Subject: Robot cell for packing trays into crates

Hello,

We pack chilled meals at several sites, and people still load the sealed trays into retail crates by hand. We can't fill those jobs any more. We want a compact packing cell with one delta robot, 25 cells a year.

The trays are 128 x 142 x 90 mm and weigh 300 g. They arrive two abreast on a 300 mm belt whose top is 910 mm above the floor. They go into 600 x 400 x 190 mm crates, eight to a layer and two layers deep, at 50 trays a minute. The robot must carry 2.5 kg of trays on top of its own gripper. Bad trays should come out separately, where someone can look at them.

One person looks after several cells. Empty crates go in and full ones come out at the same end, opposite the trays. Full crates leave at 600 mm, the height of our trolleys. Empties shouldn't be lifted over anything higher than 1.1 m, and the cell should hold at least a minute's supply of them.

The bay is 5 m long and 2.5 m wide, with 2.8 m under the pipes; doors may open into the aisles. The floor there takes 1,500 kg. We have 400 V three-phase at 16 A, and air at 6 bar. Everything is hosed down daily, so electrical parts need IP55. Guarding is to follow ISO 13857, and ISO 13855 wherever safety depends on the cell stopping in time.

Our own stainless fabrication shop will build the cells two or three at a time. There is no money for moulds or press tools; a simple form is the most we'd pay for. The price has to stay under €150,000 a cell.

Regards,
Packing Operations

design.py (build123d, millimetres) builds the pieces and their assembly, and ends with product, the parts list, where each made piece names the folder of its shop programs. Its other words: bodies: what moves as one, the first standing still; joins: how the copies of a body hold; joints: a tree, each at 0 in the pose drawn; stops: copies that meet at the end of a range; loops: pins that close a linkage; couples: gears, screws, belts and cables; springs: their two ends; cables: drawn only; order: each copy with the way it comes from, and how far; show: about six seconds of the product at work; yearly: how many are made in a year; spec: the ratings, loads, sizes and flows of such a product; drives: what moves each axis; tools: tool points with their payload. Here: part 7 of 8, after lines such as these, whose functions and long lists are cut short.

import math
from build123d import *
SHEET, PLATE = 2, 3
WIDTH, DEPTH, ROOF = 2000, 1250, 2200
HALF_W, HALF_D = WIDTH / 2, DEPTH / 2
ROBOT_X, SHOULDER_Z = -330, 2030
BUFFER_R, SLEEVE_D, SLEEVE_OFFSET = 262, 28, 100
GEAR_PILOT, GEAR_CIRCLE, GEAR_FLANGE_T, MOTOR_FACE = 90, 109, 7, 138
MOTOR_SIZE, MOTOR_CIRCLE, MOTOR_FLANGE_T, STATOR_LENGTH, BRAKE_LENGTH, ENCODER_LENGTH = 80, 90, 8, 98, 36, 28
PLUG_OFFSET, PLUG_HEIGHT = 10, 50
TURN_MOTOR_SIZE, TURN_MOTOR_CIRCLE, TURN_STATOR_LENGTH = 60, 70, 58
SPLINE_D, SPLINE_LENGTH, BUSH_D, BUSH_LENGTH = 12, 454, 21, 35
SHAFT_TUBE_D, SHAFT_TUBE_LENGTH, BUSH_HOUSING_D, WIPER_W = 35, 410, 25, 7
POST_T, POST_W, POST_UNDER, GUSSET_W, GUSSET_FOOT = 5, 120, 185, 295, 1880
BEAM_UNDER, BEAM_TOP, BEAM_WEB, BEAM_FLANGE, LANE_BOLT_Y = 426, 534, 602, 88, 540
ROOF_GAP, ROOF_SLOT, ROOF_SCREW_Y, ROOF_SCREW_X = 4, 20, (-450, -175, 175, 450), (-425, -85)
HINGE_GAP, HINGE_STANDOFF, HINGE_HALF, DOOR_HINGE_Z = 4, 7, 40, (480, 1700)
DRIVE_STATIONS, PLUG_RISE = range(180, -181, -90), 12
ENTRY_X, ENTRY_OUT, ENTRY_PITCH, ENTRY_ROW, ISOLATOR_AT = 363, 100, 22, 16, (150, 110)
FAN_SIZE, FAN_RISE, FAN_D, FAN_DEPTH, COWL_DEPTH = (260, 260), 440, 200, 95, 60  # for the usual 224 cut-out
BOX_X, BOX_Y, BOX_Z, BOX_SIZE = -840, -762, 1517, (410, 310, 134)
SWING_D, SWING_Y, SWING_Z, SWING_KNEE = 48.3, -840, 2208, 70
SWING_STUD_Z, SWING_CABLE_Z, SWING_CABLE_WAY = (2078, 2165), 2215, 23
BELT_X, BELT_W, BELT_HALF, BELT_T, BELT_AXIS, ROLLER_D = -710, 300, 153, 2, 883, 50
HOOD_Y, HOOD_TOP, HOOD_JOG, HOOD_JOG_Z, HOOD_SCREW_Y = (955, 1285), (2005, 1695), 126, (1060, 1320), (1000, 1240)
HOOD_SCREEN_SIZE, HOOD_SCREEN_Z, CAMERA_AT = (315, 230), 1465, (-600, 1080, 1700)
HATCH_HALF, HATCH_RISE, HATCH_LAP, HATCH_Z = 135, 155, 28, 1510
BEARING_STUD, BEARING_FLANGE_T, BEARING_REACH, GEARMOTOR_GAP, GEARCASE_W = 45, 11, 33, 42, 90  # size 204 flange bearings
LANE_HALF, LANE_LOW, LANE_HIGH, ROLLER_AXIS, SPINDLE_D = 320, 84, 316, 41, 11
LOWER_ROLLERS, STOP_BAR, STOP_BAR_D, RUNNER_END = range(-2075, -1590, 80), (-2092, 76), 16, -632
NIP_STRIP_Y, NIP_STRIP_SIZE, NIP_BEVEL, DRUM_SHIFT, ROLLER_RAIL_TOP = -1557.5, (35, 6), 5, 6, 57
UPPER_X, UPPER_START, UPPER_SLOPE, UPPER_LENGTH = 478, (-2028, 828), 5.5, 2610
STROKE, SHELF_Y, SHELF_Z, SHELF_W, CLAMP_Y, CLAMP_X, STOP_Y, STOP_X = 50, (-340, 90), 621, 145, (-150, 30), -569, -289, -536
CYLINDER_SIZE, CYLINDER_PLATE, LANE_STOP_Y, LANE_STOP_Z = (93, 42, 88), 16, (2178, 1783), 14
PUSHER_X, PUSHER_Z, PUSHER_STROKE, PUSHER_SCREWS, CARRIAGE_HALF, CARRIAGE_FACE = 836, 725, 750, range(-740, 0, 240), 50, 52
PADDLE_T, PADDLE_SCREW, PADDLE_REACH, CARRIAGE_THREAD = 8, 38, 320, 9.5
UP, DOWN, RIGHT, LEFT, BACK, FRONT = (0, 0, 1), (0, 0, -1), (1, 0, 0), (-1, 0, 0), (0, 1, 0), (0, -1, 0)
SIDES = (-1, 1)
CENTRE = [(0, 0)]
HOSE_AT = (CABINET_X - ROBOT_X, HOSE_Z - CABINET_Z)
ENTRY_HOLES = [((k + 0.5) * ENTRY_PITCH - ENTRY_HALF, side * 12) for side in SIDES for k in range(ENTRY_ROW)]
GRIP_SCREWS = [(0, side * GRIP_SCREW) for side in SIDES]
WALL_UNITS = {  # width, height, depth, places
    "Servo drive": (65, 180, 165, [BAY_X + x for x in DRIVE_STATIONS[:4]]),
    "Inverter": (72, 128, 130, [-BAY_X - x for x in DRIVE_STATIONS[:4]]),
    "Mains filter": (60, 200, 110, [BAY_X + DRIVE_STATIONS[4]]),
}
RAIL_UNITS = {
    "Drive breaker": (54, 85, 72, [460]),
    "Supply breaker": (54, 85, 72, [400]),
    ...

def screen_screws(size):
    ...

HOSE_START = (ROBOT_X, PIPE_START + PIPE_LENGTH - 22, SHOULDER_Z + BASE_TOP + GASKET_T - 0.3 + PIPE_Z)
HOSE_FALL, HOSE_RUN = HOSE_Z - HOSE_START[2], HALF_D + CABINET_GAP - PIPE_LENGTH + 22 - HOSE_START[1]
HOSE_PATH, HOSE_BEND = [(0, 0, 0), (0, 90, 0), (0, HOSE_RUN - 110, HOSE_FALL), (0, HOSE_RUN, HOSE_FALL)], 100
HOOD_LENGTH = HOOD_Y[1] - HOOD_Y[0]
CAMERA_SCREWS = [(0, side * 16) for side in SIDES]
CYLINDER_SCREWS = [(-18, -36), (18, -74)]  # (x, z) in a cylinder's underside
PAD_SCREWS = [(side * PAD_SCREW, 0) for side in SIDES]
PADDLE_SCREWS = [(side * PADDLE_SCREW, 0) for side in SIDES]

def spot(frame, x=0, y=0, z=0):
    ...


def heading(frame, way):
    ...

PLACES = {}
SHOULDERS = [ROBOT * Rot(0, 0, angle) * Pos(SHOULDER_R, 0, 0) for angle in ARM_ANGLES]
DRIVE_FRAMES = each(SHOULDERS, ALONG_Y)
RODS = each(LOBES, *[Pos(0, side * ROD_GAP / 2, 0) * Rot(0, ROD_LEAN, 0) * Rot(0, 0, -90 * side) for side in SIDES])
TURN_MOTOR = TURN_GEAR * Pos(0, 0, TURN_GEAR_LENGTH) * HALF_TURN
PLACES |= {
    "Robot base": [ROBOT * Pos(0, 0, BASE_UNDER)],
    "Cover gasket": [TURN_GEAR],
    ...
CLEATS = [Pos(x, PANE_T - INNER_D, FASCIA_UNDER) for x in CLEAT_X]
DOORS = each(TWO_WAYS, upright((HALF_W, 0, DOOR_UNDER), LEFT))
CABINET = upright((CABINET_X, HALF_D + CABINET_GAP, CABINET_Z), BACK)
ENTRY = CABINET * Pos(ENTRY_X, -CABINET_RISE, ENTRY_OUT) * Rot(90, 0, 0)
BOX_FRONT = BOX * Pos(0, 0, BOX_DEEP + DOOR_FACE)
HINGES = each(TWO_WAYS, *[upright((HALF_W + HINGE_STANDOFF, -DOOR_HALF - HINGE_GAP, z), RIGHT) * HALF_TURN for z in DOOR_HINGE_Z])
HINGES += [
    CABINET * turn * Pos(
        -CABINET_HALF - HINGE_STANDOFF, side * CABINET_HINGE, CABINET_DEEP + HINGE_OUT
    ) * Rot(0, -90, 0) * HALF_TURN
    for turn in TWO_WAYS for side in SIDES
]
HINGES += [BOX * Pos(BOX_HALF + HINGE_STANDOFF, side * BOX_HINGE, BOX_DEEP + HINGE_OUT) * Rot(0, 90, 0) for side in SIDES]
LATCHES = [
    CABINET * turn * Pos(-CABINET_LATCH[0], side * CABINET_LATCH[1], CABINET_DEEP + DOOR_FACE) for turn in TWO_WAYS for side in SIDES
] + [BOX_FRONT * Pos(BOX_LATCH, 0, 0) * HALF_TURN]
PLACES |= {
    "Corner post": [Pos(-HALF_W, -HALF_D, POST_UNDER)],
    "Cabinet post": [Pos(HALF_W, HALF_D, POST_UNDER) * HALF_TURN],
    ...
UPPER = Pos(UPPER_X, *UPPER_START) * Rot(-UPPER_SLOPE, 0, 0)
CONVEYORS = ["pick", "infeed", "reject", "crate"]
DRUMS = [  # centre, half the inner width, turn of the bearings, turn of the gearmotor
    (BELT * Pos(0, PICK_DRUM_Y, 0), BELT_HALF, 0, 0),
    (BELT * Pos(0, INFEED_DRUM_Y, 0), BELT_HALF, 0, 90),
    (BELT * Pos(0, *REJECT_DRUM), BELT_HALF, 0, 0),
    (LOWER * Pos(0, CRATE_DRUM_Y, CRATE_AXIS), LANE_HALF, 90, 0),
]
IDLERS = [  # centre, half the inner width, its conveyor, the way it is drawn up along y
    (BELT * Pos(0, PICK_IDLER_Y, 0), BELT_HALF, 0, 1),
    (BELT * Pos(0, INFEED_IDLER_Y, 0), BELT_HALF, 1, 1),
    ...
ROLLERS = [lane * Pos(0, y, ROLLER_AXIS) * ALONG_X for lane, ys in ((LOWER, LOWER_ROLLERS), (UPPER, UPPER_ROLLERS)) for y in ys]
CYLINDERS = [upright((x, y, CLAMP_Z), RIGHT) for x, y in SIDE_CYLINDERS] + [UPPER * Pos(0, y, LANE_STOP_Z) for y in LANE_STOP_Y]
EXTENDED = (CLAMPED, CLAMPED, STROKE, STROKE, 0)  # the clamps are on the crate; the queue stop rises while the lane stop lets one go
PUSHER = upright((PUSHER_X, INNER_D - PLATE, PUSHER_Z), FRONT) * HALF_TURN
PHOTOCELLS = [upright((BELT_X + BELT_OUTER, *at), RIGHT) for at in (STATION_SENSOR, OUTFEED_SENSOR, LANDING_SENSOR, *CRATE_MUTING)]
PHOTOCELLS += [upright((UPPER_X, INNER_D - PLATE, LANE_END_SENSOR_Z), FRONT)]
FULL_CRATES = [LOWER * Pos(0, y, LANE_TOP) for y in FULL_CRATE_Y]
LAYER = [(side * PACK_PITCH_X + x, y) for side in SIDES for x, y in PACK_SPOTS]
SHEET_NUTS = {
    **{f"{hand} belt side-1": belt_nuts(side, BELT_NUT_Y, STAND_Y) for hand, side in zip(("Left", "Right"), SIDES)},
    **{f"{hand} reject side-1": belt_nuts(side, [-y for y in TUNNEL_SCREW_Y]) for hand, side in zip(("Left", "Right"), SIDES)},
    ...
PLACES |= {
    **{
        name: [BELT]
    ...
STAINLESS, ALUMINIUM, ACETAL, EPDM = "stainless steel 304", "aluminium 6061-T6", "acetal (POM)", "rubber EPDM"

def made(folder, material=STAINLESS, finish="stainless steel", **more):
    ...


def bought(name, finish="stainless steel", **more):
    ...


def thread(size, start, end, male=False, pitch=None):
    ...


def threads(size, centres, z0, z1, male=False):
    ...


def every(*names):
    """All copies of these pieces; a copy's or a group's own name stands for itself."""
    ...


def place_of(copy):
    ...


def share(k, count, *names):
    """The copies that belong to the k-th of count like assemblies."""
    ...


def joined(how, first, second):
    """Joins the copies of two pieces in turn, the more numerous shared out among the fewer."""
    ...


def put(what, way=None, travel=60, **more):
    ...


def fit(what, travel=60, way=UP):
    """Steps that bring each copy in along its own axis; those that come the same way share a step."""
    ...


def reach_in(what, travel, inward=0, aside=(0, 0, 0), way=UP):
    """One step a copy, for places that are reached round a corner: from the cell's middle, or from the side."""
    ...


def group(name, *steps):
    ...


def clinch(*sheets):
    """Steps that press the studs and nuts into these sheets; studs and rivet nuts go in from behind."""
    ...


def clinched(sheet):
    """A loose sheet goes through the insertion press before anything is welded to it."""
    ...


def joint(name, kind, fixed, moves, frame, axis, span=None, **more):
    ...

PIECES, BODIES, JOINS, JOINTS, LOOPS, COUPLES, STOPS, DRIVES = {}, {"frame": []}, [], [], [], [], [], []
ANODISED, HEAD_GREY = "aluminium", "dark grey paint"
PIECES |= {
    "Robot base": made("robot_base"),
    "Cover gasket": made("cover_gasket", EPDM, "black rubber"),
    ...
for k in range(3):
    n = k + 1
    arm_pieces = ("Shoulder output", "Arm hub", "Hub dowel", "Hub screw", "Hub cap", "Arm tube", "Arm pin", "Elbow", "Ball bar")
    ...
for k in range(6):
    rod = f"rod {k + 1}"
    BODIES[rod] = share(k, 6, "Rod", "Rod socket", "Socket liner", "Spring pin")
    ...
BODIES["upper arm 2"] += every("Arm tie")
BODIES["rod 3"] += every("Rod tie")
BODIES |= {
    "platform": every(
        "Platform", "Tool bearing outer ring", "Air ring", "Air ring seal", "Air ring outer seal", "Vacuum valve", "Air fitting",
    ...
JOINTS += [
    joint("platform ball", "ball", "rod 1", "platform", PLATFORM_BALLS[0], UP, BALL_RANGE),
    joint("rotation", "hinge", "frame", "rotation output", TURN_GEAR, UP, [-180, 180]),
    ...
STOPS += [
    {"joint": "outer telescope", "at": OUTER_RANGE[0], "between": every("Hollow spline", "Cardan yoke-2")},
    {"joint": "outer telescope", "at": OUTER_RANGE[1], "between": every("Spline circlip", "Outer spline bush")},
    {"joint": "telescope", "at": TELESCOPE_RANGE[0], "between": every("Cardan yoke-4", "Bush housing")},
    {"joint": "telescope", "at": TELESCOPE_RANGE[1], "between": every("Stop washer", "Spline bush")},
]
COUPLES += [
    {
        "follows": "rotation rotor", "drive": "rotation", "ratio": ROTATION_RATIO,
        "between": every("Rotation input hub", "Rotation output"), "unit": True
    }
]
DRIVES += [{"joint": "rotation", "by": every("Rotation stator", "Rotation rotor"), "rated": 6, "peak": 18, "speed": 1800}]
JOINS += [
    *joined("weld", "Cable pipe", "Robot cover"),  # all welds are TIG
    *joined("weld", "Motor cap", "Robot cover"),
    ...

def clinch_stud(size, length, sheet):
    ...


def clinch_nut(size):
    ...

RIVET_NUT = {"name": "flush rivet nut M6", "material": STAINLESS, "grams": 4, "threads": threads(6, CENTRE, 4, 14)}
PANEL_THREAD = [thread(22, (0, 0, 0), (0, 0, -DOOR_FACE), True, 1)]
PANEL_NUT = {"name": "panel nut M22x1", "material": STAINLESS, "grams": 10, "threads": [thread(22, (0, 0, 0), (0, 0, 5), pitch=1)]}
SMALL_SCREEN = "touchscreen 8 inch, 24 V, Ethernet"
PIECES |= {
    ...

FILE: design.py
    "Operator screen glass": bought(SMALL_SCREEN, "#c4d8e8 plastic", grams=50),
    "Operator screen screw": bought("ISO7380 M4x8"),
    "Push button": bought("push button 22 mm, 24 V", "grey plastic", grams=40, threads=PANEL_THREAD),
    "Emergency stop button": bought(
        "emergency stop button 22 mm, 24 V, two break contacts", "red plastic", grams=60, threads=PANEL_THREAD
    ),
    "Reset button": bought("blue push button 22 mm, 24 V", "blue plastic", grams=40, threads=PANEL_THREAD),
    "Button nut": bought(**PANEL_NUT),
    "Box grip": bought("bridge handle 130", "black plastic", material="PA6-GF30", grams=90, threads=threads(6, GRIP_SCREWS, 0, 12)),
    "Grip screw": bought("ISO7380 M6x12"),
    "Coupling block": made("coupling_block", ACETAL, "#28309c plastic"),
    "Swing arm flange": made("swing_arm_flange"),
    "Coupling bolt": bought("ISO4017 M8x45"),
    "Coupling nut": bought("ISO4032 M8"),
    "Swing arm drop": made("swing_arm_drop"),
    "Swing arm knee": made("swing_arm_knee"),
    "Swing arm reach": made("swing_arm_reach"),
    "Swing arm bracket": made("swing_arm_bracket"),
    "Swing arm gusset": made("swing_arm_gusset"),
    "Swing arm stud": bought(**clinch_stud(8, 20, POST_T)),
    "Swing arm nut": bought("ISO4032 M8"),
    "Swing arm grommet": bought("sealing grommet for two cables, hole 23 in 5 mm plate", "black rubber", material=EPDM, grams=3),
}
FRONT_LEFT, REAR_RIGHT, FRONT_RIGHT, REAR_LEFT = every("Corner post", "Cabinet post", "Opposite post")
POSTS, PANELS = [FRONT_LEFT, FRONT_RIGHT, REAR_RIGHT, REAR_LEFT], every("Front panel", "Rear panel")
STUD_HOSTS = [FRONT_LEFT] * 4 + [FRONT_RIGHT] * 4 + [REAR_LEFT] * 4 + ["Mullion-1"] * 3 + [REAR_RIGHT] * 2 + [FRONT_LEFT] * 2
ROOF_NUT_HOSTS = [copy for name, row in (("Bridge beam", ROOF_SCREW_Y), ("Bridge tie", ROOF_SCREW_X)) for copy in every(name) for _ in row]
HINGE_HOSTS = [FRONT_RIGHT, REAR_LEFT, "Cabinet-1", "Cabinet-1", "Operator box-1"]
DOOR_NAMES = ["right door", "left door", "right cabinet door", "left cabinet door", "operator box door"]
DOOR_SWINGS = (177, 177, 197, 92.5, 158)  # until each meets the post, the air unit, the hood or a grip
DOOR_LATCHES = ((), (), (0, 1), (2, 3), (4,))
DOOR_VENTS = every("Outlet filter", "Filter fan")
for k in range(2):
    BODIES[DOOR_NAMES[k]] = share(
        k, 2, "Guard door", "Door pane", "Door stud", "Door cap nut", "Door handle", "Lock target", "Handle screw"
    )
    BODIES[DOOR_NAMES[k + 2]] = share(k, 2, "Cabinet door", "Cabinet door seal") + share(k + 1, 3, "Earth stud", "Earth nut")
    BODIES[DOOR_NAMES[k + 2]] += [DOOR_VENTS[k], *share(k, 2, "Filter screw")]
    STOPS += [{"joint": DOOR_NAMES[k], "at": 0, "between": share(k, 2, "Lock target", "Guard lock")}]  # its magnet holds
BOX_DEVICES = ("Push button", "Emergency stop button", "Reset button")
BODIES[DOOR_NAMES[4]] = every(
    "Operator box door", "Operator box seal", "Operator screen", "Operator screen glass", "Operator screen screw", *BOX_DEVICES,
    "Button nut"
)
for k, door in enumerate(DOOR_NAMES):
    JOINS += [[leaf, HINGE_HOSTS[k], "weld"] for leaf in share(k, 5, "Fixed hinge leaf")]
    JOINS += [[leaf, BODIES[door][0], "weld"] for leaf in share(k, 5, "Moving hinge leaf")]
    BODIES[door] += share(k, 5, "Moving hinge leaf")
    JOINTS += [joint(door, "hinge", "frame", door, HINGES[2 * k], BACK, [0, DOOR_SWINGS[k]])]
    latches = {f"{door} latch {n + 1}": number for n, number in enumerate(DOOR_LATCHES[k])}
    if latches:
        JOINTS[-1]["after"] = {latch: 90 for latch in latches}
    for latch, n in latches.items():
        barrel, nut, cam = share(n, len(LATCHES), "Latch barrel", "Latch nut", "Latch cam")
        BODIES[door] += [barrel, nut]
        BODIES[latch] = [cam]
        JOINTS += [joint(latch, "hinge", door, latch, LATCHES[n], UP, [0, 90], holds_by=[barrel, cam])]
# Self-clinching studs and nuts stand as pressed; they really lock by the sheet flowing into their undercut
# The coupling block, box grips, air unit and hose spigot are bedded on sealant
JOINS += [
    *[[plate, post, "weld"] for plate, post in zip(every("Foot plate"), POSTS)],
    *[[f"Skirt-{k // 2 + 1}", post, "weld"] for k, post in enumerate(POSTS)],
    *[["Window rail-1", post, "weld"] for post in (FRONT_LEFT, FRONT_RIGHT)],
    *[["Rear window rail-1", post, "weld"] for post in (REAR_LEFT, "Mullion-1")],
    *[[f"Door sill-{n}", post, "weld"] for n, post in zip((2, 1, 1, 2), POSTS)],
    *[[stud, host, "press"] for stud, host in zip(every("Frame stud"), STUD_HOSTS)],
    *[[beam, other, "weld"] for beam in every("Bridge beam") for other in every("End fascia", "Bridge tie")],
    *[[plate, stub, "weld"] for plate, stub in zip(every("Mount pad"), ("Side stub-2", "End stub-1", "Side stub-1"))],
    *joined("weld", "Side stub", "Bridge tie"),
    *joined("weld", "End stub", "Bridge beam-1"),
    *joined("weld", "Lifting eye", "Bridge beam"),
    *[[nut, host, "crimp"] for nut, host in zip(every("Roof rivet nut"), ROOF_NUT_HOSTS)],
    *joined("weld", "Name plate", "End fascia-1"),
    *joined("weld", "Beam end plate", "Cross beam"),
    *joined("weld", "Mullion", "End fascia-2"),
    *joined("press", "Door stud", "Guard door"),
    *joined("press", "Swing arm stud", FRONT_LEFT),
    *joined("press", "Frame earth stud", REAR_RIGHT),
    *[[nut, panel, "press"] for k, panel in enumerate(PANELS) for nut in share(k, 2, "Panel clinch nut")],
    *joined("press", "Beam nut", "Beam end plate"),
    *[[nut, host, "press"] for nut, host in zip(every("Cleat nut"), ["End fascia-1"] * len(CLEATS) + every("Pane cleat"))],
    *[[PANELS[k // 2], post, "weld"] for k, post in enumerate(POSTS)],
    *[["Front stile-1", copy, "weld"] for copy in every("Front panel", "Cross beam-1")],
    *[["Rear stile-1", copy, "weld"] for copy in every("Rear panel", "Skirt-2", "Rear window rail")],
    *[["Pusher beam-1", copy, "weld"] for copy in every("Rear panel", "Rear stile", REAR_RIGHT)],
    *joined("weld", "Mullion", "Rear panel"),
    *[[nut, channel, "press"] for k, channel in enumerate(every("End fascia", "Side fascia")) for nut in share(k, 4, "Fascia nut")],
    *[join for name in ("Cabinet floor", "Cabinet rim", "Cabinet spacer") for join in joined("weld", name, "Cabinet")],
    *joined("press", "Mounting stud", "Cabinet"),
    *joined("press", "Resistor stud", "Cabinet"),
    *[
        [copy, f"DIN rail-{1 + (name == 'Terminal strip') + 2 * (x > 0)}", "snap"] for name, unit in RAIL_UNITS.items()
        for copy, x in zip(every(name), unit[3])
    ],
    *[[stud, host, "press"] for stud, host in zip(every("Earth stud"), every("Cabinet", "Cabinet door"))],
    *joined("glue", "Cabinet door seal", "Cabinet door"),
    *joined("glue", "Operator box seal", "Operator box door"),
    *joined("press", "Cable hose", "Cable pipe"),
    *joined("press", "Cable hose", "Hose spigot"),
    *joined("clamp", "Hose clamp", "Cable hose"),
    *joined("weld", "Operator box rim", "Operator box"),
    *joined("weld", "Swing arm flange", "Swing arm drop"),
    *joined("weld", "Swing arm drop", "Swing arm knee"),
    *joined("weld", "Swing arm knee", "Swing arm reach"),
    *joined("weld", "Swing arm reach", "Swing arm bracket"),
    *joined("weld", "Swing arm gusset", "Swing arm reach"),
    *joined("weld", "Swing arm gusset", "Swing arm bracket"),
    *joined("snap", "Swing arm grommet", "Swing arm bracket"),
]


# The conveyors
def spindle_threads(half):
    return [thread(8, (0, 0, side * half), (0, 0, side * (half - 18))) for side in SIDES]


BELTING = {"finish": "#1c2cb4 plastic", "material": "TPU"}
MOTOR_GREY = "#3c3c40 paint"
LARGE_SCREEN = "touchscreen 12 inch, 24 V, Ethernet"
FLANGE_BEARING = "two-bolt flange ball bearing 204, bore 20, sealed stainless insert"
BELT_GEARMOTOR = "hollow-shaft worm geared motor 400 V 0.37 kW 7.5:1, 15 N m, with encoder and torque arm"
INFEED_GEARMOTOR = BELT_GEARMOTOR + ", terminal box on top"
CRATE_GEARMOTOR = "hollow-shaft worm geared motor 400 V 0.18 kW 10:1, 10 N m, with encoder and torque arm"
BELT_IDLER = "crowned belt idler roller 50 x 302 on sealed ball bearings"
CRATE_IDLER = "crowned belt idler roller 50 x 636 on sealed ball bearings"
GRAVITY_ROLLER = "stainless gravity roller 50 x 623 on ball bearings"
GUIDED_CYLINDER = "guided pneumatic cylinder, bore 25, stroke 50, 6 bar, with end switches"
RODLESS_CYLINDER = "guided rodless pneumatic cylinder, bore 25, stroke 750, 6 bar, with end switches"
PIECES |= {
    "Left belt side": made("left_belt_side"),
    "Right belt side": made("right_belt_side"),
    "Left reject side": made("left_reject_side"),
    "Right reject side": made("right_reject_side"),
    "Pick bed": made("pick_bed"),
    "Infeed bed": made("infeed_bed"),
    "Reject bed": made("reject_bed"),
    "Crate bed": made("crate_bed"),
    # The belts are drawn at the top of their length tolerance, and stretched by 0.3 %
    "Pick belt": bought("PU food conveyor belt 300 x 2 x 4675", **BELTING, grams=3200),
    "Infeed belt": bought("PU food conveyor belt 300 x 2 x 1065", **BELTING, grams=750),
    "Reject belt": bought("PU food conveyor belt 300 x 2 x 2320", **BELTING, grams=1600),
    "Crate belt": bought("PU food conveyor belt 630 x 2 x 4290", **BELTING, grams=6200),
    "Belt drum": made("belt_drum"),
    "Crate drum": made("crate_drum"),
    "Drum stub": made("drum_stub"),
    "Drive stub": made("drive_stub"),
    "Drum key": bought("parallel key DIN 6885 A 6 x 6 x 50", grams=14),
    "Flange bearing": bought(FLANGE_BEARING, "#28309c plastic", grams=250),
    "Flange bearing insert": bought(
        FLANGE_BEARING, grams=130, threads=[thread(5, *[(x, 0, BEARING_REACH - 3.5) for x in (-14.5, -10)])]
    ),
    "Bearing set screw": bought("ISO4026 M5x5"),
    "Bearing stud": bought(**clinch_stud(8, 25, PLATE)),
    "Bearing nut": bought("ISO4032 M8"),
    "Belt gearmotor": bought(BELT_GEARMOTOR, MOTOR_GREY, grams=9500),
    "Belt gearmotor shaft": bought(BELT_GEARMOTOR, grams=1000),
    "Infeed gearmotor": bought(INFEED_GEARMOTOR, MOTOR_GREY, grams=9500),
    "Infeed gearmotor shaft": bought(INFEED_GEARMOTOR, grams=1000),
    "Crate gearmotor": bought(CRATE_GEARMOTOR, MOTOR_GREY, grams=6000),
    "Crate gearmotor shaft": bought(CRATE_GEARMOTOR, grams=1000),
    "Torque pin": made("torque_pin"),
    "Torque bush": bought("rubber torque arm bush 16 x 26 x 12", "black rubber", material="rubber NBR", grams=6),
    "Shaft washer": bought("large washer ISO 7094 M8", grams=13),
    "Shaft bolt with thread lock": bought("ISO4017 M8x16"),
    "Belt idler spindle": bought(BELT_IDLER, grams=750, threads=spindle_threads(BELT_HALF)),
    "Belt idler": bought(BELT_IDLER, grams=750),
    "Crate idler spindle": bought(CRATE_IDLER, grams=1550, threads=spindle_threads(LANE_HALF)),
    "Crate idler": bought(CRATE_IDLER, grams=1350),
    "Idler screw with thread lock": bought("ISO4762 M8x16"),
    "Tension block": made("tension_block"),
    "Tension screw": bought("ISO4017 M8x60"),
    "Tension lock nut": bought("ISO4035 M8"),
    "Spine": made("spine"),
    "Spine end": made("spine_end"),
    "Spine cap": made("spine_cap"),
    "Outrigger": made("outrigger"),
    "Belt stand": made("belt_stand"),
    "Stand screw": bought("ISO7380 M6x12"),
    "Sheet nut": bought(**clinch_nut(6)),
    "Rivet nut": bought("flush rivet nut M8", material=STAINLESS, grams=5, threads=threads(8, CENTRE, 4, 14)),
    "Conveyor screw": bought("ISO4762 M8x20"),
    "Lane stud": bought(**clinch_stud(8, 25, PLATE)),
    "Lane nut": bought("ISO4032 M8"),
    "Cable tray": made("cable_tray"),
    "Front tunnel": made("front_tunnel"),
    "Rear tunnel": made("rear_tunnel"),
    "Tunnel screw": bought("ISO7380 M6x10"),
    "Left hood side": made("left_hood_side"),
    "Right hood side": made("right_hood_side"),
    "Hood front": made("hood_front"),
    "Hood back": made("hood_back"),
    "Hood roof": made("hood_roof"),
    "Hood hatch": made("hood_hatch"),
    "Hatch screw": bought("ISO7380 M6x10"),
    "Hood screw": bought("ISO7380 M6x10"),
    "Hood gland": bought("GLAND M16", "grey plastic"),
    "Gland nut": bought("ISO4035 M16x1.5"),
    "Hood screen": bought(LARGE_SCREEN, "#404448 plastic", grams=2000, threads=threads(4, screen_screws(HOOD_SCREEN_SIZE), 0, 8)),
    "Hood screen glass": bought(LARGE_SCREEN, "#c4d8e8 plastic", grams=130),
    "Hood screen screw": bought("ISO7380 M4x8"),
    "Camera bracket": made("camera_bracket"),
    "Camera": bought(
        "vision camera 24 V with lens and ring light, EtherCAT", "black plastic", grams=700, threads=threads(4, CAMERA_SCREWS, 0, 8)
    ),
    "Camera screw": bought("ISO7380 M4x8"),
    "Infeed guide": made("infeed_guide"),
    "Guide screw": bought("ISO7380 M6x12"),
    "Inlet cover": made("inlet_cover"),
    "Inlet cover screw": bought("ISO7380 M4x6"),
    "Side table": made("side_table"),
    "Table leg": made("table_leg"),
    "Belt leg": made("belt_leg"),
    "Leg bar": made("leg_bar"),
    "Leg plug": made("leg_plug"),
    "Conveyor foot nut": bought("ISO4035 M16"),
    "Conveyor foot": bought(
        "stainless levelling foot M16 with floor tab", material=STAINLESS, grams=1100, threads=threads(16, CENTRE, 42, 190, True)
    ),
    "Photocell": bought("diffuse photocell 24 V with background suppression, IP69K", "black plastic", grams=30),
    "Wand switch": bought("wand limit switch 24 V", "black plastic", grams=220),
    "Sensor screw": bought("ISO4762 M3x16"),
    "Light curtain": bought(
        "slim safety light curtain 24 V, type 4, 14 mm resolution, 300 high, with muting, IP67; sender or receiver", "black plastic",
        grams=110
    ),
    "Outlet curtain": bought(
        "slim safety light curtain 24 V, type 4, 14 mm resolution, 140 high, with muting, IP67; sender or receiver", "black plastic",
        grams=60
    ),
    "Curtain screw": bought("ISO4762 M3x16"),
    "Curtain nut": bought(**clinch_nut(3)),
    "Infeed emergency stop": PIECES["Emergency stop button"],
    "Infeed stop nut": bought(**PANEL_NUT),
    "Left lower side": made("left_lower_side"),
    "Right lower side": made("right_lower_side"),
    "Left upper side": made("left_upper_side"),
    "Right upper side": made("right_upper_side"),
    "Lower roller rail": made("lower_roller_rail"),
    "Upper roller rail": made("upper_roller_rail"),
    "Roller spindle": bought(GRAVITY_ROLLER, grams=480),
    "Gravity roller": bought(GRAVITY_ROLLER, grams=1200),
    "Rail screw": bought("ISO7380 M5x8"),
    "Nip strip": made("nip_strip"),
    "Stop bar": made("stop_bar"),
    "Stop bar screw": bought("ISO7380 M6x12"),
    "Lower runner": made("lower_runner"),
    "Upper runner": made("upper_runner"),
    "Lane tie": made("lane_tie"),
    "Tie end plate": made("tie_end_plate"),
    "Runner sleeve": made("runner_sleeve"),
    "Runner screw": bought("ISO7380 M5x40"),
    "Lower lane leg": made("lower_lane_leg"),
    "Upper lane leg": made("upper_lane_leg"),
    "Lane leg plug": made("lane_leg_plug"),
    "Lane bearer": made("lane_bearer"),
    "Front lane post": made("front_lane_post"),
    "Rear lane post": made("rear_lane_post"),
    "Lane end stop": made("lane_end_stop"),
    "Lane floor": made("lane_floor"),
    "Lane cover": made("lane_cover"),
    "Lane cover screw": bought("ISO7380 M6x10"),
    "Crate tunnel": made("crate_tunnel"),
    "Crate tunnel screw": bought("ISO7380 M6x10"),
    "Guided cylinder": bought(
        GUIDED_CYLINDER, "aluminium", grams=800,
        threads=[thread(6, (x, -CYLINDER_SIZE[1] / 2, z), (x, 10 - CYLINDER_SIZE[1] / 2, z)) for x, z in CYLINDER_SCREWS]
    ),
    "Cylinder slide": bought(GUIDED_CYLINDER, grams=550, threads=threads(6, PAD_SCREWS, CYLINDER_PLATE, CYLINDER_PLATE - 10)),
    "Cylinder screw": bought("ISO7380 M6x12"),
    "Crate pad": made("crate_pad", ALUMINIUM, ANODISED),
    "Pad screw": bought("ISO4762 M6x20"),
    "Cylinder shelf": made("cylinder_shelf"),
    "Stop bracket": made("stop_bracket"),
    "Datum strip": made("datum_strip", ACETAL, "#28309c plastic"),
    "Datum screw": bought("ISO4762 M5x16"),
    "Rodless cylinder": bought(
        RODLESS_CYLINDER, "aluminium", grams=2600, threads=threads(6, [(-x, 0) for x in PUSHER_SCREWS], 0, 8)
    ),
    "Pusher carriage": bought(
        RODLESS_CYLINDER, "aluminium", grams=400, threads=threads(6, PADDLE_SCREWS, CARRIAGE_FACE, CARRIAGE_FACE - CARRIAGE_THREAD)
    ),
    "Pusher screw": bought("ISO7380 M6x12"),
    "Paddle plate": made("paddle_plate"),
    "Pusher paddle": made("pusher_paddle"),
    "Paddle screw with thread lock": bought("ISO7380 M6x16"),
    "Valve block": bought(
        "valve terminal 24 V, seven 5/2 valves with push-in ports, 6 bar, 25-pole plug, sockets for 12 switches and one more coil",
        "grey plastic", grams=1100
    ),
    "Valve rivet nut": bought(**RIVET_NUT),
    "Valve screw": bought("ISO4762 M6x20"),
    "Crate": bought("retail crate 600 x 400 x 190", "#3a8a40 plastic", material="PP", grams=1600, prop=True),
    "Pack": bought("sealed food tray 300 g", "#b8b49c plastic", material="PP", grams=300, prop=True),
    "Lifted pack": bought("sealed twin food tray 600 g", "#8c6068 plastic", material="PP", grams=600, prop=True),
}
DRUM_TUBES, IDLER_SHELLS = every("Belt drum", "Crate drum"), every("Belt idler", "Crate idler")
IDLER_SPINDLES = every("Belt idler spindle", "Crate idler spindle")
RETURN_IDLERS = (4, 5)  # inside the reject belt's loop, and outside the pick belt's
GEARMOTOR_COPIES = ["Belt gearmotor-1", "Infeed gearmotor-1", "Belt gearmotor-2", "Crate gearmotor-1"]
HOLLOW_SHAFTS = [copy.replace("-", " shaft-") for copy in GEARMOTOR_COPIES]
SIDE_PLATES = [every(f"Left {name} side", f"Right {name} side") for name in ("belt", "belt", "reject", "lower", "upper")]
for k, name in enumerate(CONVEYORS):
    drum = f"{name} drum"
    turning = (
        "Drum stub", "Drive stub", "Drum key", "Flange bearing insert", "Bearing set screw", "Shaft washer",
        "Shaft bolt with thread lock"
    )
    BODIES[drum] = [DRUM_TUBES[k], HOLLOW_SHAFTS[k], *share(k, 4, *turning)]
    JOINTS += [joint(drum, "hinge", "frame", drum, DRUMS[k][0], RIGHT)]
    rating = {"rated": 10, "peak": 20, "speed": 840} if name == "crate" else {"rated": 15, "peak": 30, "speed": 1120}
    DRIVES += [{"joint": drum, "by": [GEARMOTOR_COPIES[k], HOLLOW_SHAFTS[k]], **rating}]
    JOINS += [[stub, DRUM_TUBES[k], "weld"] for stub in share(k, 4, "Drum stub", "Drive stub")]
    JOINS += [[f"Torque pin-{k + 1}", "Lower runner-1" if name == "crate" else SIDE_PLATES[k][0], "weld"]]
    JOINS += [[f"Torque bush-{k + 1}", copy, "press"] for copy in (GEARMOTOR_COPIES[k], f"Torque pin-{k + 1}")]
    for n, plate in enumerate(SIDE_PLATES[k]):
        JOINS += [[copy, plate, "weld"] for copy in [*every(f"{name.capitalize()} bed"), *share(2 * k + n, 8, "Tension block")]]
        JOINS += [[stud, plate, "press"] for stud in share(2 * k + n, 8, "Bearing stud")]
for k, (centre, _, conveyor, _) in enumerate(IDLERS):  # the take-up of 32 is set once and locked, so it is no joint
    idler, name = f"idler {k + 1}", CONVEYORS[conveyor]
    BODIES[idler] = [IDLER_SHELLS[k]]
    JOINTS += [joint(idler, "hinge", "frame", idler, centre, RIGHT)]
    COUPLES += [
        {
            "follows": idler, "drive": f"{name} drum", "between": [IDLER_SHELLS[k], DRUM_TUBES[conveyor]],
            "belt": f"{name.capitalize()} belt-1", **({"crossed": True} if k == RETURN_IDLERS[1] else {})
        }
    ]
for k, place in enumerate(ROLLERS):
    roller = f"roller {k + 1}"
    BODIES[roller] = [f"Gravity roller-{k + 1}"]
    JOINTS += [joint(roller, "hinge", "frame", roller, place, UP)]
for k, name in enumerate(("front clamp", "rear clamp", "station stop", "lane stop", "queue stop")):
    unit, home = share(k, 5, "Guided cylinder", "Cylinder slide"), -EXTENDED[k]
    out, met = (0, [f"Crate pad-{k + 1}", "Crate-3"]) if "clamp" in name else (home + STROKE, unit)
    BODIES[name] = share(k, 5, "Cylinder slide", "Crate pad", "Pad screw")
    JOINTS += [joint(name, "slide", "frame", name, CYLINDERS[k], UP, [home, out])]  # with no crate, a clamp goes on to 50
    STOPS += [{"joint": name, "at": home, "between": unit}, {"joint": name, "at": out, "between": met}]
    DRIVES += [{"joint": name, "by": unit, "rated": 225, "peak": 290, "speed": 170}]
PUSHER_UNIT = every("Rodless cylinder", "Pusher carriage")
BODIES["pusher"] = every("Pusher carriage", "Paddle plate", "Pusher paddle", "Paddle screw with thread lock")
BODIES["head"] += every("Lifted pack")
BODIES["full crate"] = ["Crate-1", *share(0, 4, "Pack"), *share(2, 4, "Pack")]
JOINTS += [joint("full crate", "slide", "frame", "full crate", FULL_CRATES[0], UP, [0, 30], loose=True)]
JOINTS += [joint("pusher", "slide", "frame", "pusher", PUSHER, RIGHT, [0, PUSHER_STROKE])]
STOPS += [{"joint": "pusher", "at": end, "between": PUSHER_UNIT} for end in (0, PUSHER_STROKE)]
DRIVES += [{"joint": "pusher", "by": PUSHER_UNIT, "rated": 250, "peak": 290, "speed": 500}]
for n in range(2):
    lower, upper = SIDE_PLATES[3][n], SIDE_PLATES[4][n]
    JOINS += [[copy, lower, "weld"] for copy in share(n, 2, "Lower runner")]
    JOINS += [
        [copy, upper, "weld"]
        for copy in [*every("Stop bracket", "Lane end stop", "Lane floor"), *share(n, 2, "Upper runner", "Front lane post", "Rear lane post")]
    ]
    JOINS += [[copy, f"Lane bearer-{n + 1}", "weld"] for copy in share(n, 2, "Front lane post", "Rear lane post")]
    JOINS += [[tie, f"{lane} runner-{n + 1}", "weld"] for tie, lane in zip(every("Lane tie"), ("Lower", "Lower", "Upper"))]
    JOINS += [[bar, leg, "weld"] for bar in share(n, 2, "Leg bar") for leg in share(n, 2, "Table leg", "Belt leg")]
    JOINS += [[f"Leg bar-{2 * n + 2}", "Left reject side-1", "weld"], [f"Belt leg-{n + 1}", "Right reject side-1", "weld"]]
    JOINS += [
        [copy, ("Lower lane leg-1", "Upper lane leg-1")[n], "weld"] for copy in (f"Lane tie-{2 * n + 2}", f"Lane leg plug-{n + 1}")
    ]

JOINS += [
    *[[plug, leg, "weld"] for plug, leg in zip(every("Leg plug"), every("Table leg", "Belt leg"))],
    *[["Side table-1", copy, "weld"] for copy in every("Table leg", "Left reject side")],
    *[[copy, "Spine-1", "weld"] for copy in every("Spine end", "Outrigger", "Rear filler", "Belt stand-1", "Belt stand-2")],
    *[[nut, host, "crimp"] for k, host in enumerate(every("Spine", "Lane bearer")) for nut in share(k, 4, "Rivet nut")],
    *[[nut, host, "crimp"] for nut, host in zip(share(3, 4, "Rivet nut"), every("Outrigger"))],
    *[[stud, plate, "press"] for k, plate in enumerate(SIDE_PLATES[3]) for stud in share(k, 2, "Lane stud")],
    *joined("press", "Curtain nut", "Front tunnel"),
    *[
        [copy, wall, "weld"] for copy in every("Hood front", "Hood back", "Hood roof", "Camera bracket")
        for wall in every("Left hood side", "Right hood side")
    ],
    *joined("weld", "Belt stand-3", "Spine end"),
    *joined("weld", "Spine cap", "Spine end"),
    *joined("weld", "Cable tray", "Cross beam"),
    *joined("weld", "Runner sleeve", "Upper runner"),
    *joined("weld", "Tie end plate", "Lane tie-4"),
    *joined("weld", "Nip strip", "Lower roller rail"),
    *joined("weld", "Pusher paddle", "Paddle plate"),
    *joined("crimp", "Valve rivet nut", "Spine"),
    *[[nut, host, "press"] for nut, host in zip(every("Sheet nut"), [host for host, nuts in SHEET_NUTS.items() for _ in nuts])],
    *joined("weld", "Cylinder shelf", "Left lower side"),
    *[[pack, f"Crate-{k // len(LAYER) + 1}", "rests"] for k, pack in enumerate(share(0, 2, "Pack"))],
    *[[upper, lower, "rests"] for lower, upper in zip(share(0, 2, "Pack"), share(1, 2, "Pack"))],
    *[[crate, "Crate belt-1", "rests"] for crate in ("Crate-2", "Crate-3")],  # crates 4 to 8 rest on the rollers
]


def shoulder_steps(k):
    own = lambda *names: share(k, 3, *names)
    out, back = heading(DRIVE_FRAMES[k], UP), heading(DRIVE_FRAMES[k], DOWN)
    return [
        group(f"bracket {k}", put(own("Gearbox bracket")), put(own("Bracket dowel", "Diamond pin"), UP)),
        put(f"@bracket {k}", DOWN),
        put(own("Bracket screw"), UP),
        put(own("Shoulder gearbox", "Shoulder output bearing", "Shoulder output", "Shoulder input hub"), out, 300),
        put(own("Gearbox screw"), out, 120),
        put(own("Shoulder shaft seal"), back, 30),
        put(own("Shoulder stator", "Shoulder rotor", "Shoulder brake", "Shoulder encoder"), out, 200),
        put(own("Motor screw"), out, 200),
        *fit(share(k, 4, "Clamping screw")),
        *fit(share(k, 4, "Access plug"), 20),
        put(own("Pod seal"), out, 300),
        group(f"pod {k}", put(own("Pod ring")), put(own("Pod tube"), out), put(own("Pod end"), out)),
        put(f"@pod {k}", out, 300),
        put(own("Pod screw"), back, 40),
        put(own("Cable sleeve"), UP),
        put(own("Hub dowel"), back, 30),
        group(
            f"upper arm {k}",
            put(own("Arm hub")),
            *fit(own("Arm tube"), 80),
            *fit(own("Arm pin")),
            *fit(own("Elbow")),
            *fit(own("Ball bar")),
            *fit(share(k, 6, "Ball stud")),
        ),
        put(f"@upper arm {k}", back, 30),
        put(own("Hub screw"), back, 70),
        put(own("Hub cap"), back, 20),
    ]


def rod_steps(k):
    own = lambda *names: share(k, 6, *names)
    return [
        group(
            f"rod {k}", put(own("Rod")), *fit(own("Rod socket"), way=DOWN), *fit(own("Socket liner"), way=RIGHT),
            *fit(own("Spring pin"))
        ),
        put(f"@rod {k}", path=[[25 * v for v in heading(RODS[k], LEFT)], [0, 0, -300]]),
    ]


ROBOT_BODY = group(
    "robot body",
    put("Robot base"),
    put("Arm buffer", DOWN),
    *[step for k in range(3) for step in shoulder_steps(k)],
    group(
        "rotation drive",
        put(["Rotation gearbox", "Rotation output", "Rotation input hub"]),
        put(share(0, 2, "Cardan yoke", "Cardan cross"), DOWN),
        *fit("Yoke pin-1"),
    ),
    put("@rotation drive", UP, 120),
    put("Rotation gearbox screw", UP, 80),
    put(["Rotation stator", "Rotation rotor", "Rotation encoder"], UP),
    put("Rotation motor screw", UP, 100),
    *fit("Clamping screw-4"),
    *fit("Access plug-4", 20),
    put("Cover gasket", UP, 150),
    group("cover", put("Robot cover"), put("Cable pipe", BACK), put("Motor cap", UP), put("Motor cap lid", UP)),
    put("@cover", UP, 160),
    put("Cover screw", UP, 100),
)
LINKAGE_STEPS = [
    group("inner spline", put(["Spline shaft", "Spline bush"]), put("Stop washer", UP), put("Stop washer screw", UP)),
    group(
        "telescope",
        put(["Hollow spline", "Outer spline bush"]),
        put("Spline circlip", UP),
        put("Shaft tube", UP, SHAFT_TUBE_LENGTH),
        put("Spline wiper", DOWN, 80),
        put("Bush housing", DOWN),
        put("@inner spline", DOWN, SPLINE_LENGTH),
        *fit("Spline key", 15, RIGHT),
    ),
    put("@telescope", DOWN),
    *fit("Tube pin", 40),
    group(
        "platform",
        put("Platform"),
        put(share(0, 2, "Tool bearing outer ring", "Tool bearing inner ring"), UP),
        group(
            "air ring", put("Air ring"), *[put(share(k, 2, "Air ring seal", "Air ring outer seal"), (DOWN, UP)[k]) for k in range(2)]
        ),
        put("@air ring", UP),
        put(share(1, 2, "Tool bearing outer ring", "Tool bearing inner ring"), UP),
        put("Bearing cap", UP),
        put("Bearing cap screw", UP),
        put("Tool flange", DOWN, 80),
        put("Head dowel", DOWN),
        *fit("Vacuum valve", 20),
        *fit("Air fitting", 20),
        *fit(share(1, 2, "Ball stud"), 16),
        put(share(1, 2, "Cardan yoke", "Cardan cross"), UP),
        *fit("Yoke pin-2"),
    ),
    put("@platform", DOWN),
    *fit("Yoke pin-3"),
    *[step for k in range(6) for step in rod_steps(k)],
    *[
        put(copy, path=[heading(place_of(copy), way) for way in ((0, 12 * SIDES[k % 2], 0), (-330, 0, 0))])
        for k, copy in enumerate(every("Rod spring"))
    ],
    put(["Arm tie", "Rod tie"], in_place="tied"),
    put("Head seal", DOWN),
    group(
        "head",
        put("Head manifold"),
        *fit(["Manifold fitting", "Gallery plug"], 15),
        put("Vacuum ejector", UP),
        put("Cup stem", DOWN),
        put("Suction cup", DOWN),
        group("head frame", put("Head hub"), *fit("Head arch", way=RIGHT), put("Head pad", DOWN)),
        put("@head frame", UP),
        put("Air distributor", DOWN),
        put("Manifold washer", DOWN, 100),
        put("Manifold screw", DOWN, 130),
    ),
    put("@head", DOWN),
    put("Head screw", DOWN, 120),
]


def latch_steps(door):
    barrels, nuts, cams = [[every(name)[n] for n in DOOR_LATCHES[door]] for name in ("Latch barrel", "Latch nut", "Latch cam")]
    return [*fit(barrels), *fit(nuts), *fit(cams, way=DOWN)]


def guard_door_steps(k):
    own = lambda *names: share(k, 2, *names)
    return [
        group(
            f"guard door {k}",
            put(own("Guard door")),
            *fit(own("Door stud"), way=DOWN),
            *leaves("Moving", k),
            *[
                step for name in ("Door pane", "Door cap nut", "Door handle", "Lock target", "Handle screw")
                for step in fit(own(name))
            ],
        ),
        put(f"@guard door {k}", path=[heading(DOORS[k], move) for move in ((-HINGE_GAP, 0, 0), (0, 0, -100))]),
    ]


def leaves(kind, *doors):
    return fit([leaf for k in doors for leaf in share(k, 5, f"{kind} hinge leaf")], 20)


def hooked_on(name, aside, out):
    """A door goes on beside its place, and slides across so that its latch's tongue passes behind the rim."""
    return put(f"@{name}", path=[[14 * v for v in aside], [120 * v for v in out]])


def cabinet_door_steps(k):
    name, door, seal = f"cabinet door {k}", share(k, 2, "Cabinet door"), share(k, 2, "Cabinet door seal")
    return [
        group(
            name, put(door), *fit(share(k + 1, 3, "Earth stud"), way=DOWN), *leaves("Moving", k + 2), put(seal, FRONT),
            *fit(share(k + 1, 3, "Earth nut")), *latch_steps(k + 2), *fit(DOOR_VENTS[k], FAN_DEPTH + 20), *fit(share(k, 2, "Filter screw"))
        ),
        hooked_on(name, (RIGHT, LEFT)[k], BACK)
    ]


BASE_FRAME_STEPS = [
    *[clinched(post) for post in POSTS],
    put([f"@{post}" for post in POSTS]),
    put("Foot plate", DOWN),
    *fit("Skirt", way=BACK),
    put("Door sill", UP),
    *leaves("Fixed", 0, 1),
    *fit("Frame earth nut"),
    *[group(f"foot {k}", put(share(k, 4, "Main foot")), put(share(k, 4, "Foot lock nut"), UP, 80)) for k in range(4)],
    *[put(f"@foot {k}", DOWN, 80) for k in range(4)],
    *[step for panel, way in zip(PANELS, (BACK, FRONT)) for step in (clinched(panel), put(f"@{panel}", way))],
    *fit("Panel screw"),
    *[
        group(
            f"beam {k}", put(share(k, 2, "Beam end plate")), *fit(share(k, 2, "Beam nut")),
            put(share(k, 2, "Cross beam"), (FRONT, BACK)[k], 140)
        )
        for k in range(2)
    ],
    put("@beam 0", BACK, 150),
    put("@beam 1", FRONT, 150),
    *fit("Beam bolt"),
    put("Front stile", BACK, 120),
    put("Rear stile", BACK),
    put("Pusher beam", BACK),
]
ROOF_STEPS = [
    put("Window rail", BACK, 25),
    put("Rear window rail", FRONT, 25),
    *[
        group(f"fascia {k}", put(channel), *clinch(channel))
        for k, channel in enumerate(every("End fascia", "Side fascia"))
    ],
    group(
        "roof",
        put("Bridge beam"),
        put("Bridge tie", UP, 120),
        put(["Side stub", "End stub", "Lifting eye"], UP),
        put("Mount pad", DOWN),
        put("@fascia 0", FRONT, 80),
        put("@fascia 1", BACK, 80),
        put("Name plate", FRONT),
        put("Roof rivet nut", UP),
    ),
    put("@roof", UP, 200),
    *[put(f"@fascia {k}", UP, 200) for k in (2, 3)],
    group(
        "swing arm", put("Swing arm reach"), put("Swing arm knee", FRONT),
        *[put(f"Swing arm {name}", DOWN) for name in ("drop", "flange", "gusset", "bracket")]
    ),
    put("@swing arm", FRONT),
    *fit(["Fascia bolt", "Swing arm nut"], 100),
    *fit("Swing arm grommet", 30),
    clinched("Mullion-1"),
    put("@Mullion-1", BACK),
    *reach_in("Light curtain", 120, 300),
    *reach_in("Outlet curtain", 30, 300, way=DOWN),
    *reach_in("Curtain screw", 30, 300),
    put("Front pane", path=[[0, 400, 0], [WIDTH, 0, 0]]),
    put("Rear pane", path=[[0, -400, 0], [-HALF_W, 0, 0]]),
    *reach_in("Guard lock", 30, 200),
    *reach_in("Frame cap nut", 20, 300),
    *[step for cleat in every("Pane cleat") for step in (clinched(cleat), put(f"@{cleat}", path=[[0, 0, -60], [0, 300, 0]]))],
    put("Infill pane", path=[[0, 0, 200], [0, -100, 0]]),
    *fit("Pane washer", 30),
    *fit(["Cleat screw", "Glazing screw"], 30),
    *reach_in("Glazing cap nut", 20, 300),
]
CABINET_STEPS = [
    group(
        "mounting plates",
        put("Mounting plate"),
        put([*WALL_UNITS, "DIN rail"], BACK),
        put(["Drive screw", "DIN rail screw"], BACK, 200),
        put(list(RAIL_UNITS), BACK),
    ),
    group(
        "cabinet",
        put("Cabinet"),
        *clinch("Cabinet-1"),
        put("Cabinet spacer", FRONT),
        put("Cabinet floor", DOWN),
        put("Cabinet rim", BACK),
        *leaves("Fixed", 2, 3),
        put("Hose spigot", FRONT),
        *reach_in("Spigot nut", 50, aside=(40, 0, 0)),
        put("Mounting spacer", BACK, 220),
        *fit(["Earth nut-1", "Braking resistor", "Resistor gland"]),
        *fit(["Resistor cap nut", "Resistor gland nut"], 100),
        put("@mounting plates", BACK, 220),
        put("Mounting nut", BACK, 220),
        *fit(["Cable entry plate", "Isolator"]),
        *fit(["Beacon stem", "Blue lamp", "Green lamp", "Amber lamp", "Red lamp", "Beacon cap"]),
        *fit(["Air unit", "Air regulator bonnet", "Air filter bowl", "Pressure switch"]),
        *reach_in("Panel nut-1", 50, aside=(-40, 0, 0)),
        *fit(["Panel nut-2", "Entry plate screw", "Air unit screw"]),
    ),
    put("@cabinet", BACK, 100),
    *fit("Sealing washer"),
    *fit("Cabinet bolt"),
    *reach_in("Cabinet nut", 30, 300),
    *cabinet_door_steps(0),
    *cabinet_door_steps(1),
    put("Hose clamp-1", BACK, 30),
    put("Hose clamp-2", FRONT, 150),
    put("Cable hose", DOWN),
]
GUARD_STEPS = [
    group(
        "operator box door",
        put("Operator box door"),
        *leaves("Moving", 4),
        put("Operator box seal", BACK),
        put(["Operator screen", "Operator screen glass"], FRONT),
        put(BOX_DEVICES, FRONT),
        put(["Operator screen screw", "Button nut"], BACK),
        *latch_steps(4),
    ),
    group(
        "operator box", put("Operator box"), put("Operator box rim", FRONT), *leaves("Fixed", 4), *fit("Box grip"),
        *fit("Grip screw")
    ),
    put("Coupling block", DOWN),
    put("@operator box", DOWN),
    *fit("Coupling bolt"),
    *fit("Coupling nut", 30),
    hooked_on("operator box door", RIGHT, FRONT),
    *guard_door_steps(0),
    *guard_door_steps(1),
    *[
        put(pin, path=[heading(hinge, move) for move in ((0, -60, 0), (0, 0, 20))])
        for pin, hinge in zip(every("Hinge pin"), HINGES)
    ],
]


def jack_steps(k):
    screw, nut = share(k, 8, "Tension screw", "Tension lock nut")
    return [group(screw, put(screw), *fit(nut, way=DOWN)), put(f"@{screw}", heading(place_of(screw), UP), 50)]


def drive_steps(k):
    own = lambda *names: share(k, 4, *names)
    idlers = [n for n, idler in enumerate(IDLERS) if idler[2] == k]
    return [
        group(f"drum {k}", put(DRUM_TUBES[k]), *fit(own("Drum stub", "Drive stub"), 30)),
        put(f"@drum {k}", path=[[0, DRUM_SHIFT, 0], [0, 0, 60]]) if CONVEYORS[k] == "crate" else put(f"@drum {k}", LEFT, 400),
        *fit(own("Flange bearing", "Flange bearing insert"), 140),
        *fit(own("Bearing nut", "Bearing set screw"), 20),
        *fit(own("Drum key"), 15, RIGHT),
        group(f"gearmotor {k}", put([GEARMOTOR_COPIES[k], HOLLOW_SHAFTS[k]]), put(own("Torque bush"), RIGHT, 20)),
        put(f"@gearmotor {k}", LEFT, 120),
        put(own("Shaft washer"), LEFT, 120),
        put(own("Shaft bolt with thread lock"), LEFT),
        *[put([IDLER_SPINDLES[n], IDLER_SHELLS[n]], *((FRONT, 1400) if n in RETURN_IDLERS else (UP, 100))) for n in idlers],
        *fit([screw for n in idlers for screw in share(n, len(IDLERS), "Idler screw with thread lock")], 20),
        *[step for n in (2 * k, 2 * k + 1) for step in jack_steps(n)],
        put(f"{CONVEYORS[k].capitalize()} belt", in_place="wound"),  # threaded through open, and closed by a lacing pin
    ]


def roller_steps(rail, first, last, screws):
    rollers = [put([f"Roller spindle-{k + 1}", f"Gravity roller-{k + 1}"], RIGHT, 20) for k in range(first, last)]
    bed = group(f"{rail}s", put(f"{rail}-1"), *rollers, put(f"{rail}-2", RIGHT))
    way_in = [heading(ROLLERS[first], move) for move in ((0, 110, 0), (-UPPER_LENGTH, 0, 0))]
    return [bed, put(f"@{rail}s", path=way_in), *fit(screws)]


def cylinder_steps(k):
    own = lambda *names: share(k, 5, *names)
    return [
        group(f"cylinder {k}", put(own("Guided cylinder", "Cylinder slide")), *fit(own("Crate pad")), *fit(own("Pad screw"))),
        put(f"@cylinder {k}", heading(UPPER, UP) if k >= 3 else UP, 120),
        *fit(own("Cylinder screw"), 20),
    ]


def through_hatch(copy):
    last = [34 * v for v in heading(place_of(copy), UP)]
    x, _, z = place_of(copy).position + Vector(last)
    return put(copy, path=[last, [0, 0, HATCH_Z + 25 - z], [BELT_X + HOOD_JOG - x, 0, 0], [0, HOOD_LENGTH, 0]])


CONVEYOR_STEPS = [
    *[
        group(f"conveyor foot {k}", put(share(k, 6, "Conveyor foot")), put(share(k, 6, "Conveyor foot nut"), UP, 130))
        for k in range(6)
    ],
    *[clinched(sheet) for sheet in (*SHEET_NUTS, *SIDE_PLATES[3])],
    group(
        "lower lane",
        put("@Left lower side-1"),
        put("Crate bed", RIGHT),
        put("@Right lower side-1", RIGHT),
        put("Lower runner", DOWN),
        put(share(0, 2, "Lane tie"), DOWN),
        *[put(name, DOWN) for name in ("Lower lane leg", "Lane leg plug-1")],
        put("Cylinder shelf", LEFT),
        *fit(share(3, 4, "Tension block", "Torque pin")),
        *roller_steps("Lower roller rail", 0, len(LOWER_ROLLERS), every("Rail screw")[:4]),
        put(["Stop bar", "Nip strip"], UP),
        *fit("Stop bar screw"),
        *drive_steps(3),
        *[step for k in range(3) for step in cylinder_steps(k)],
        put("Datum strip", UP),
        *fit("Datum screw"),
        put("@conveyor foot 4", DOWN, 130),
    ),
    group(
        "upper lane",
        put("@Left upper side-1"),
        put("Lane end stop", UP),
        put("Right upper side", RIGHT),
        put("Lane floor", heading(UPPER, UP), 330),
        put(["Upper runner", "Stop bracket", "Front lane post", "Rear lane post"], DOWN),
        put(["Lane tie-3", "Lane bearer"], DOWN),
        *fit("Runner sleeve"),
        group("lane stand", put("Lane tie-4"), *fit("Tie end plate"), put("Upper lane leg", DOWN), put("Lane leg plug-2", DOWN)),
        put("@lane stand", DOWN),
        *fit("Runner screw"),
        *clinch(*every("Lane bearer")),
        *[step for k in (3, 4) for step in cylinder_steps(k)],
        *roller_steps("Upper roller rail", len(LOWER_ROLLERS), len(ROLLERS), every("Rail screw")[4:]),
        put("@Crate tunnel-1", heading(UPPER, UP)),
        *fit("Crate tunnel screw"),
        put("@conveyor foot 5", DOWN, 130),
    ),
    group(
        "spine", put("Spine"), put("Spine end", BACK), put(["Belt stand", "Rear filler"], UP, 80), put("Outrigger", LEFT),
        *fit("Spine cap"),
        put(share(0, 4, "Rivet nut") + share(3, 4, "Rivet nut"), DOWN),
        *[put(f"Valve {name}", UP) for name in ("rivet nut", "block", "screw")]
    ),
    group(
        "product belts",
        put("@Left belt side-1"),
        put(["Pick bed", "Infeed bed"], RIGHT),
        put("@Right belt side-1", RIGHT),
        *fit(share(0, 2, "Tension block", "Torque pin")),
        put("Infeed guide", UP, 130),
        *fit("Guide screw"),
        *drive_steps(0),
        *drive_steps(1),
        put("@spine", DOWN),
        *fit("Stand screw", 20),
    ),
    group(
        "reject belt",
        put("@Left reject side-1"),
        put("Reject bed", RIGHT),
        put("@Right reject side-1", RIGHT),
        *fit(share(2, 4, "Tension block", "Torque pin")),
        *[put(name, DOWN) for name in ("Belt leg", "Leg bar", "Table leg", "Leg plug")],
        put("Side table", UP, 100),
        *drive_steps(2),
        *[put(f"@conveyor foot {k}", DOWN, 90) for k in range(4)],
    ),
    put("Cable tray", UP),
    *[put(f"@{name}", UP, 600) for name in ("lower lane", "upper lane")],
    put("@reject belt", LEFT, 700),
    put("@product belts", path=[[0, 0, 600], [400, 0, 0]]),
    *reach_in(["Conveyor screw", "Lane nut"], 30, 200),
    put(PUSHER_UNIT, FRONT),
    group("paddle", put("Paddle plate"), put("Pusher paddle", FRONT)),
    put("@paddle", path=[[0, -20, 0], [0, 0, 400]]),
    *fit(["Pusher screw", "Paddle screw with thread lock", *every("Photocell")[: len(PHOTOCELLS)], "Wand switch"], 30),
    *fit(every("Photocell")[len(PHOTOCELLS) :], way=DOWN),
    *reach_in("Sensor screw", 30),
    group(
        "hood",
        put("Left hood side"),
        put(["Hood front", "Camera bracket"], RIGHT),
        put("@Hood back-1", RIGHT),
        put("Right hood side", RIGHT),
        put("Hood roof", UP),
        put(["Hood screen", "Hood screen glass"], LEFT),
        *fit(["Hood gland", "Infeed emergency stop"], 30),
        *[through_hatch(copy) for copy in every("Gland nut", "Infeed stop nut", "Hood screen screw", "Camera", "Camera screw")],
        put("Hood hatch", BACK),
        *fit("Hatch screw"),
    ),
    put("@hood", UP, 130),
    put("@Front tunnel-1", UP, 130),
    put("Rear tunnel", UP, 130),
    put("Inlet cover", path=[[0, 100, 0], [0, 0, 130]]),
    *reach_in(["Hood screw", "Tunnel screw", "Inlet cover screw"], 25),
    put("Lane cover", UP, 130),
    *reach_in("Lane cover screw", 25, aside=(0, -200, -110)),
]


# ---------------------------------------------------------------- cables and air lines
# Trunking, and the ties that hold the fixed runs to the frame and the tray, are left out
POWER, SIGNAL, CONTROL, EARTH, AIR = "orange rubber", "green rubber", "dark grey rubber", "#9cb820 plastic", "grey plastic"
SAFETY, SAME = "yellow rubber", None


def run(d, start, *moves, body="frame", frame=Pos()):
    """Points and directions along straight runs with rounded corners; a move is (x, y, z) or (x, y, z, bend radius)."""
    points, radii = [Vector(*start)], [0]
    for move in moves:
        points.append(Vector(*[old if new is SAME else new for old, new in zip(points[-1], move)]))
        radii.append(move[3] if len(move) > 3 else 3.4 * d)
    ways = [(b - a).normalized() for a, b in zip(points, points[1:])]
    stations = [(points[0], ways[0])]
    for corner, radius, before, after in zip(points[1:], radii[1:], ways, ways[1:]):
        setback = radius * math.tan(math.radians(before.get_angle(after)) / 2)
        stations += [(corner - before * setback, before), (corner + after * setback, after)]
    return [[body, spot(frame, *point), heading(frame, tuple(way))] for point, way in [*stations, (points[-1], ways[-1])]]


def cable(d, finish, start, *moves, then=(), **where):
    return {"d": d, "finish": finish, "through": [*run(d, start, *moves, **where), *then]}


def terminal(copy, side, across=0, out=45):
    """A plug or terminal on top of (1) or under (-1) a unit, in the cabinet's own coordinates."""
    name = copy.rpartition("-")[0]
    x, y, _ = spot(CABINET.inverse() * place_of(copy))
    return x + across, y + side * (WALL_UNITS[name][1] / 2 + PLUG_RISE if name in WALL_UNITS else RAIL_UNITS[name][1] / 2), out


def panel_wire(d, finish, start, end, level):
    return cable(d, finish, start, (SAME, level, SAME), (end[0], SAME, end[2]), end, frame=CABINET)


# A servo cable parts at a plug under the robot's cover, and its tail goes into the pod before that is drawn off; drawn whole
def servo_cable(k, encoder):
    """From a servo drive through the hose and under the robot's cover to its motor's power or signal plug."""
    d, side = (6, 1) if encoder else (8, -1)
    dx, dz = [[(9, 0), (-9, 0), (0, 9), (0, -9)], [(9, -9), (-9, 9), (9, 9), (-9, -9)]][encoder][k]
    plug = terminal(f"Servo drive-{k + 1}", 1, 18 * side, 60 + 24 * k + 12 * encoder)
    top, skew = HOSE_AT[1] + dz, dz * math.tan(math.atan2(-HOSE_FALL, HOSE_PATH[2][1] - HOSE_PATH[1][1]) / 2)
    points = [spot(CABINET, *p) for p in (plug, (plug[0], top, plug[2]), (HOSE_AT[0] - dx, top, plug[2]))]
    points += [
        (*spot(Pos(HOSE_START), dx, y + skew, z + dz), HOSE_BEND + bow * dz) for (_, y, z), bow in zip(HOSE_PATH[2:0:-1], SIDES)
    ]
    level = HOSE_START[2] + dz - SHOULDER_Z
    if k == 3:
        under = TURN_STATOR_LENGTH + (3 if encoder else -28)
        socket = spot(TURN_MOTOR, side * PLUG_OFFSET, -TURN_MOTOR_SIZE / 2 - 9, under)
        points += [(SAME, 140, SAME), (*socket[:2], SAME), socket]
    else:
        station = MOTOR_FACE + STATOR_LENGTH + (BRAKE_LENGTH + 3 if encoder else -28)
        points += [(SAME, 180, SAME)] + [(ROBOT_X + 90 * side, 0, SAME)] * (k == 2)
        points += [spot(SHOULDERS[k], 4.5 * side, SLEEVE_OFFSET - 5, z) for z in (level, PLUG_HEIGHT)]
        points += [spot(SHOULDERS[k], side * PLUG_OFFSET, station, PLUG_HEIGHT)]
    return cable(d, SIGNAL if encoder else POWER, *points)


TRAY_Z, UNDER_LANES, UNDER_BELT = BEAM_TOP + 7, BEAM_TOP - 34, 640


def field_cable(k, d, *moves, finish=CONTROL, **more):
    """From the terminal strip through the k-th grommet, and down to the level of the tray."""
    (u, v), start = ENTRY_HOLES[k], terminal("Terminal strip-1", -1, out=36 + k // ENTRY_ROW * 8)
    x, y, _ = spot(ENTRY, u, v)
    top = (x, *spot(CABINET, *start)[1:])
    return cable(
        d, finish, top, (SAME, SAME, 1070), (SAME, y, 920), (SAME, SAME, 800), (SAME, 695 + 8 * k, 620), (SAME, SAME, TRAY_Z),
        *moves, **more
    )


def tray_cable(k, d, x, y, *moves, **more):
    return field_cable(k, d, (x, SAME, SAME), (SAME, y, SAME), *moves, **more)


def up_into(point):
    """The last two moves of a cable that ends on a plug from straight below or above."""
    return (*point[:2], SAME), point


def operator_cable(k, d, side, *on_door):
    """Up the front left post, through the swing arm, and in a loop over the hinge to the box's door."""
    x, top, near = BOX_X + 4 * side, 2145 + 5 * side, 5 * side
    to_roof = [
        (SAME, SAME, 620), (-890, SAME, SAME), (-965 + near, -580 + near, SAME), (SAME, SAME, top), (-930, -520 + near, SAME)
    ]
    swing_arm = [
        (x, SAME, SAME), (SAME, SAME, SWING_CABLE_Z), (SAME, SWING_Y + SWING_KNEE, SAME), (SAME, SWING_Y, SWING_Z - SWING_KNEE)
    ]
    box = [(SAME, SAME, 1630 + near), (-690 + near, SAME, SAME), (SAME, SAME, 1580)]
    door = run(d, (150 + near, -30, -32), *on_door, body="operator box door", frame=BOX_FRONT)
    return tray_cable(k, d, -718 - near, -500 + near, *to_roof, *swing_arm, *box, then=door)


def hood_cable(k, gland, *moves):
    x, _, z = spot(PLACES["Hood gland"][gland])
    return tray_cable(k, 6, x, 900, (SAME, SAME, 780), (SAME, HOOD_Y[1] + 60, SAME), (SAME, SAME, z), *moves)
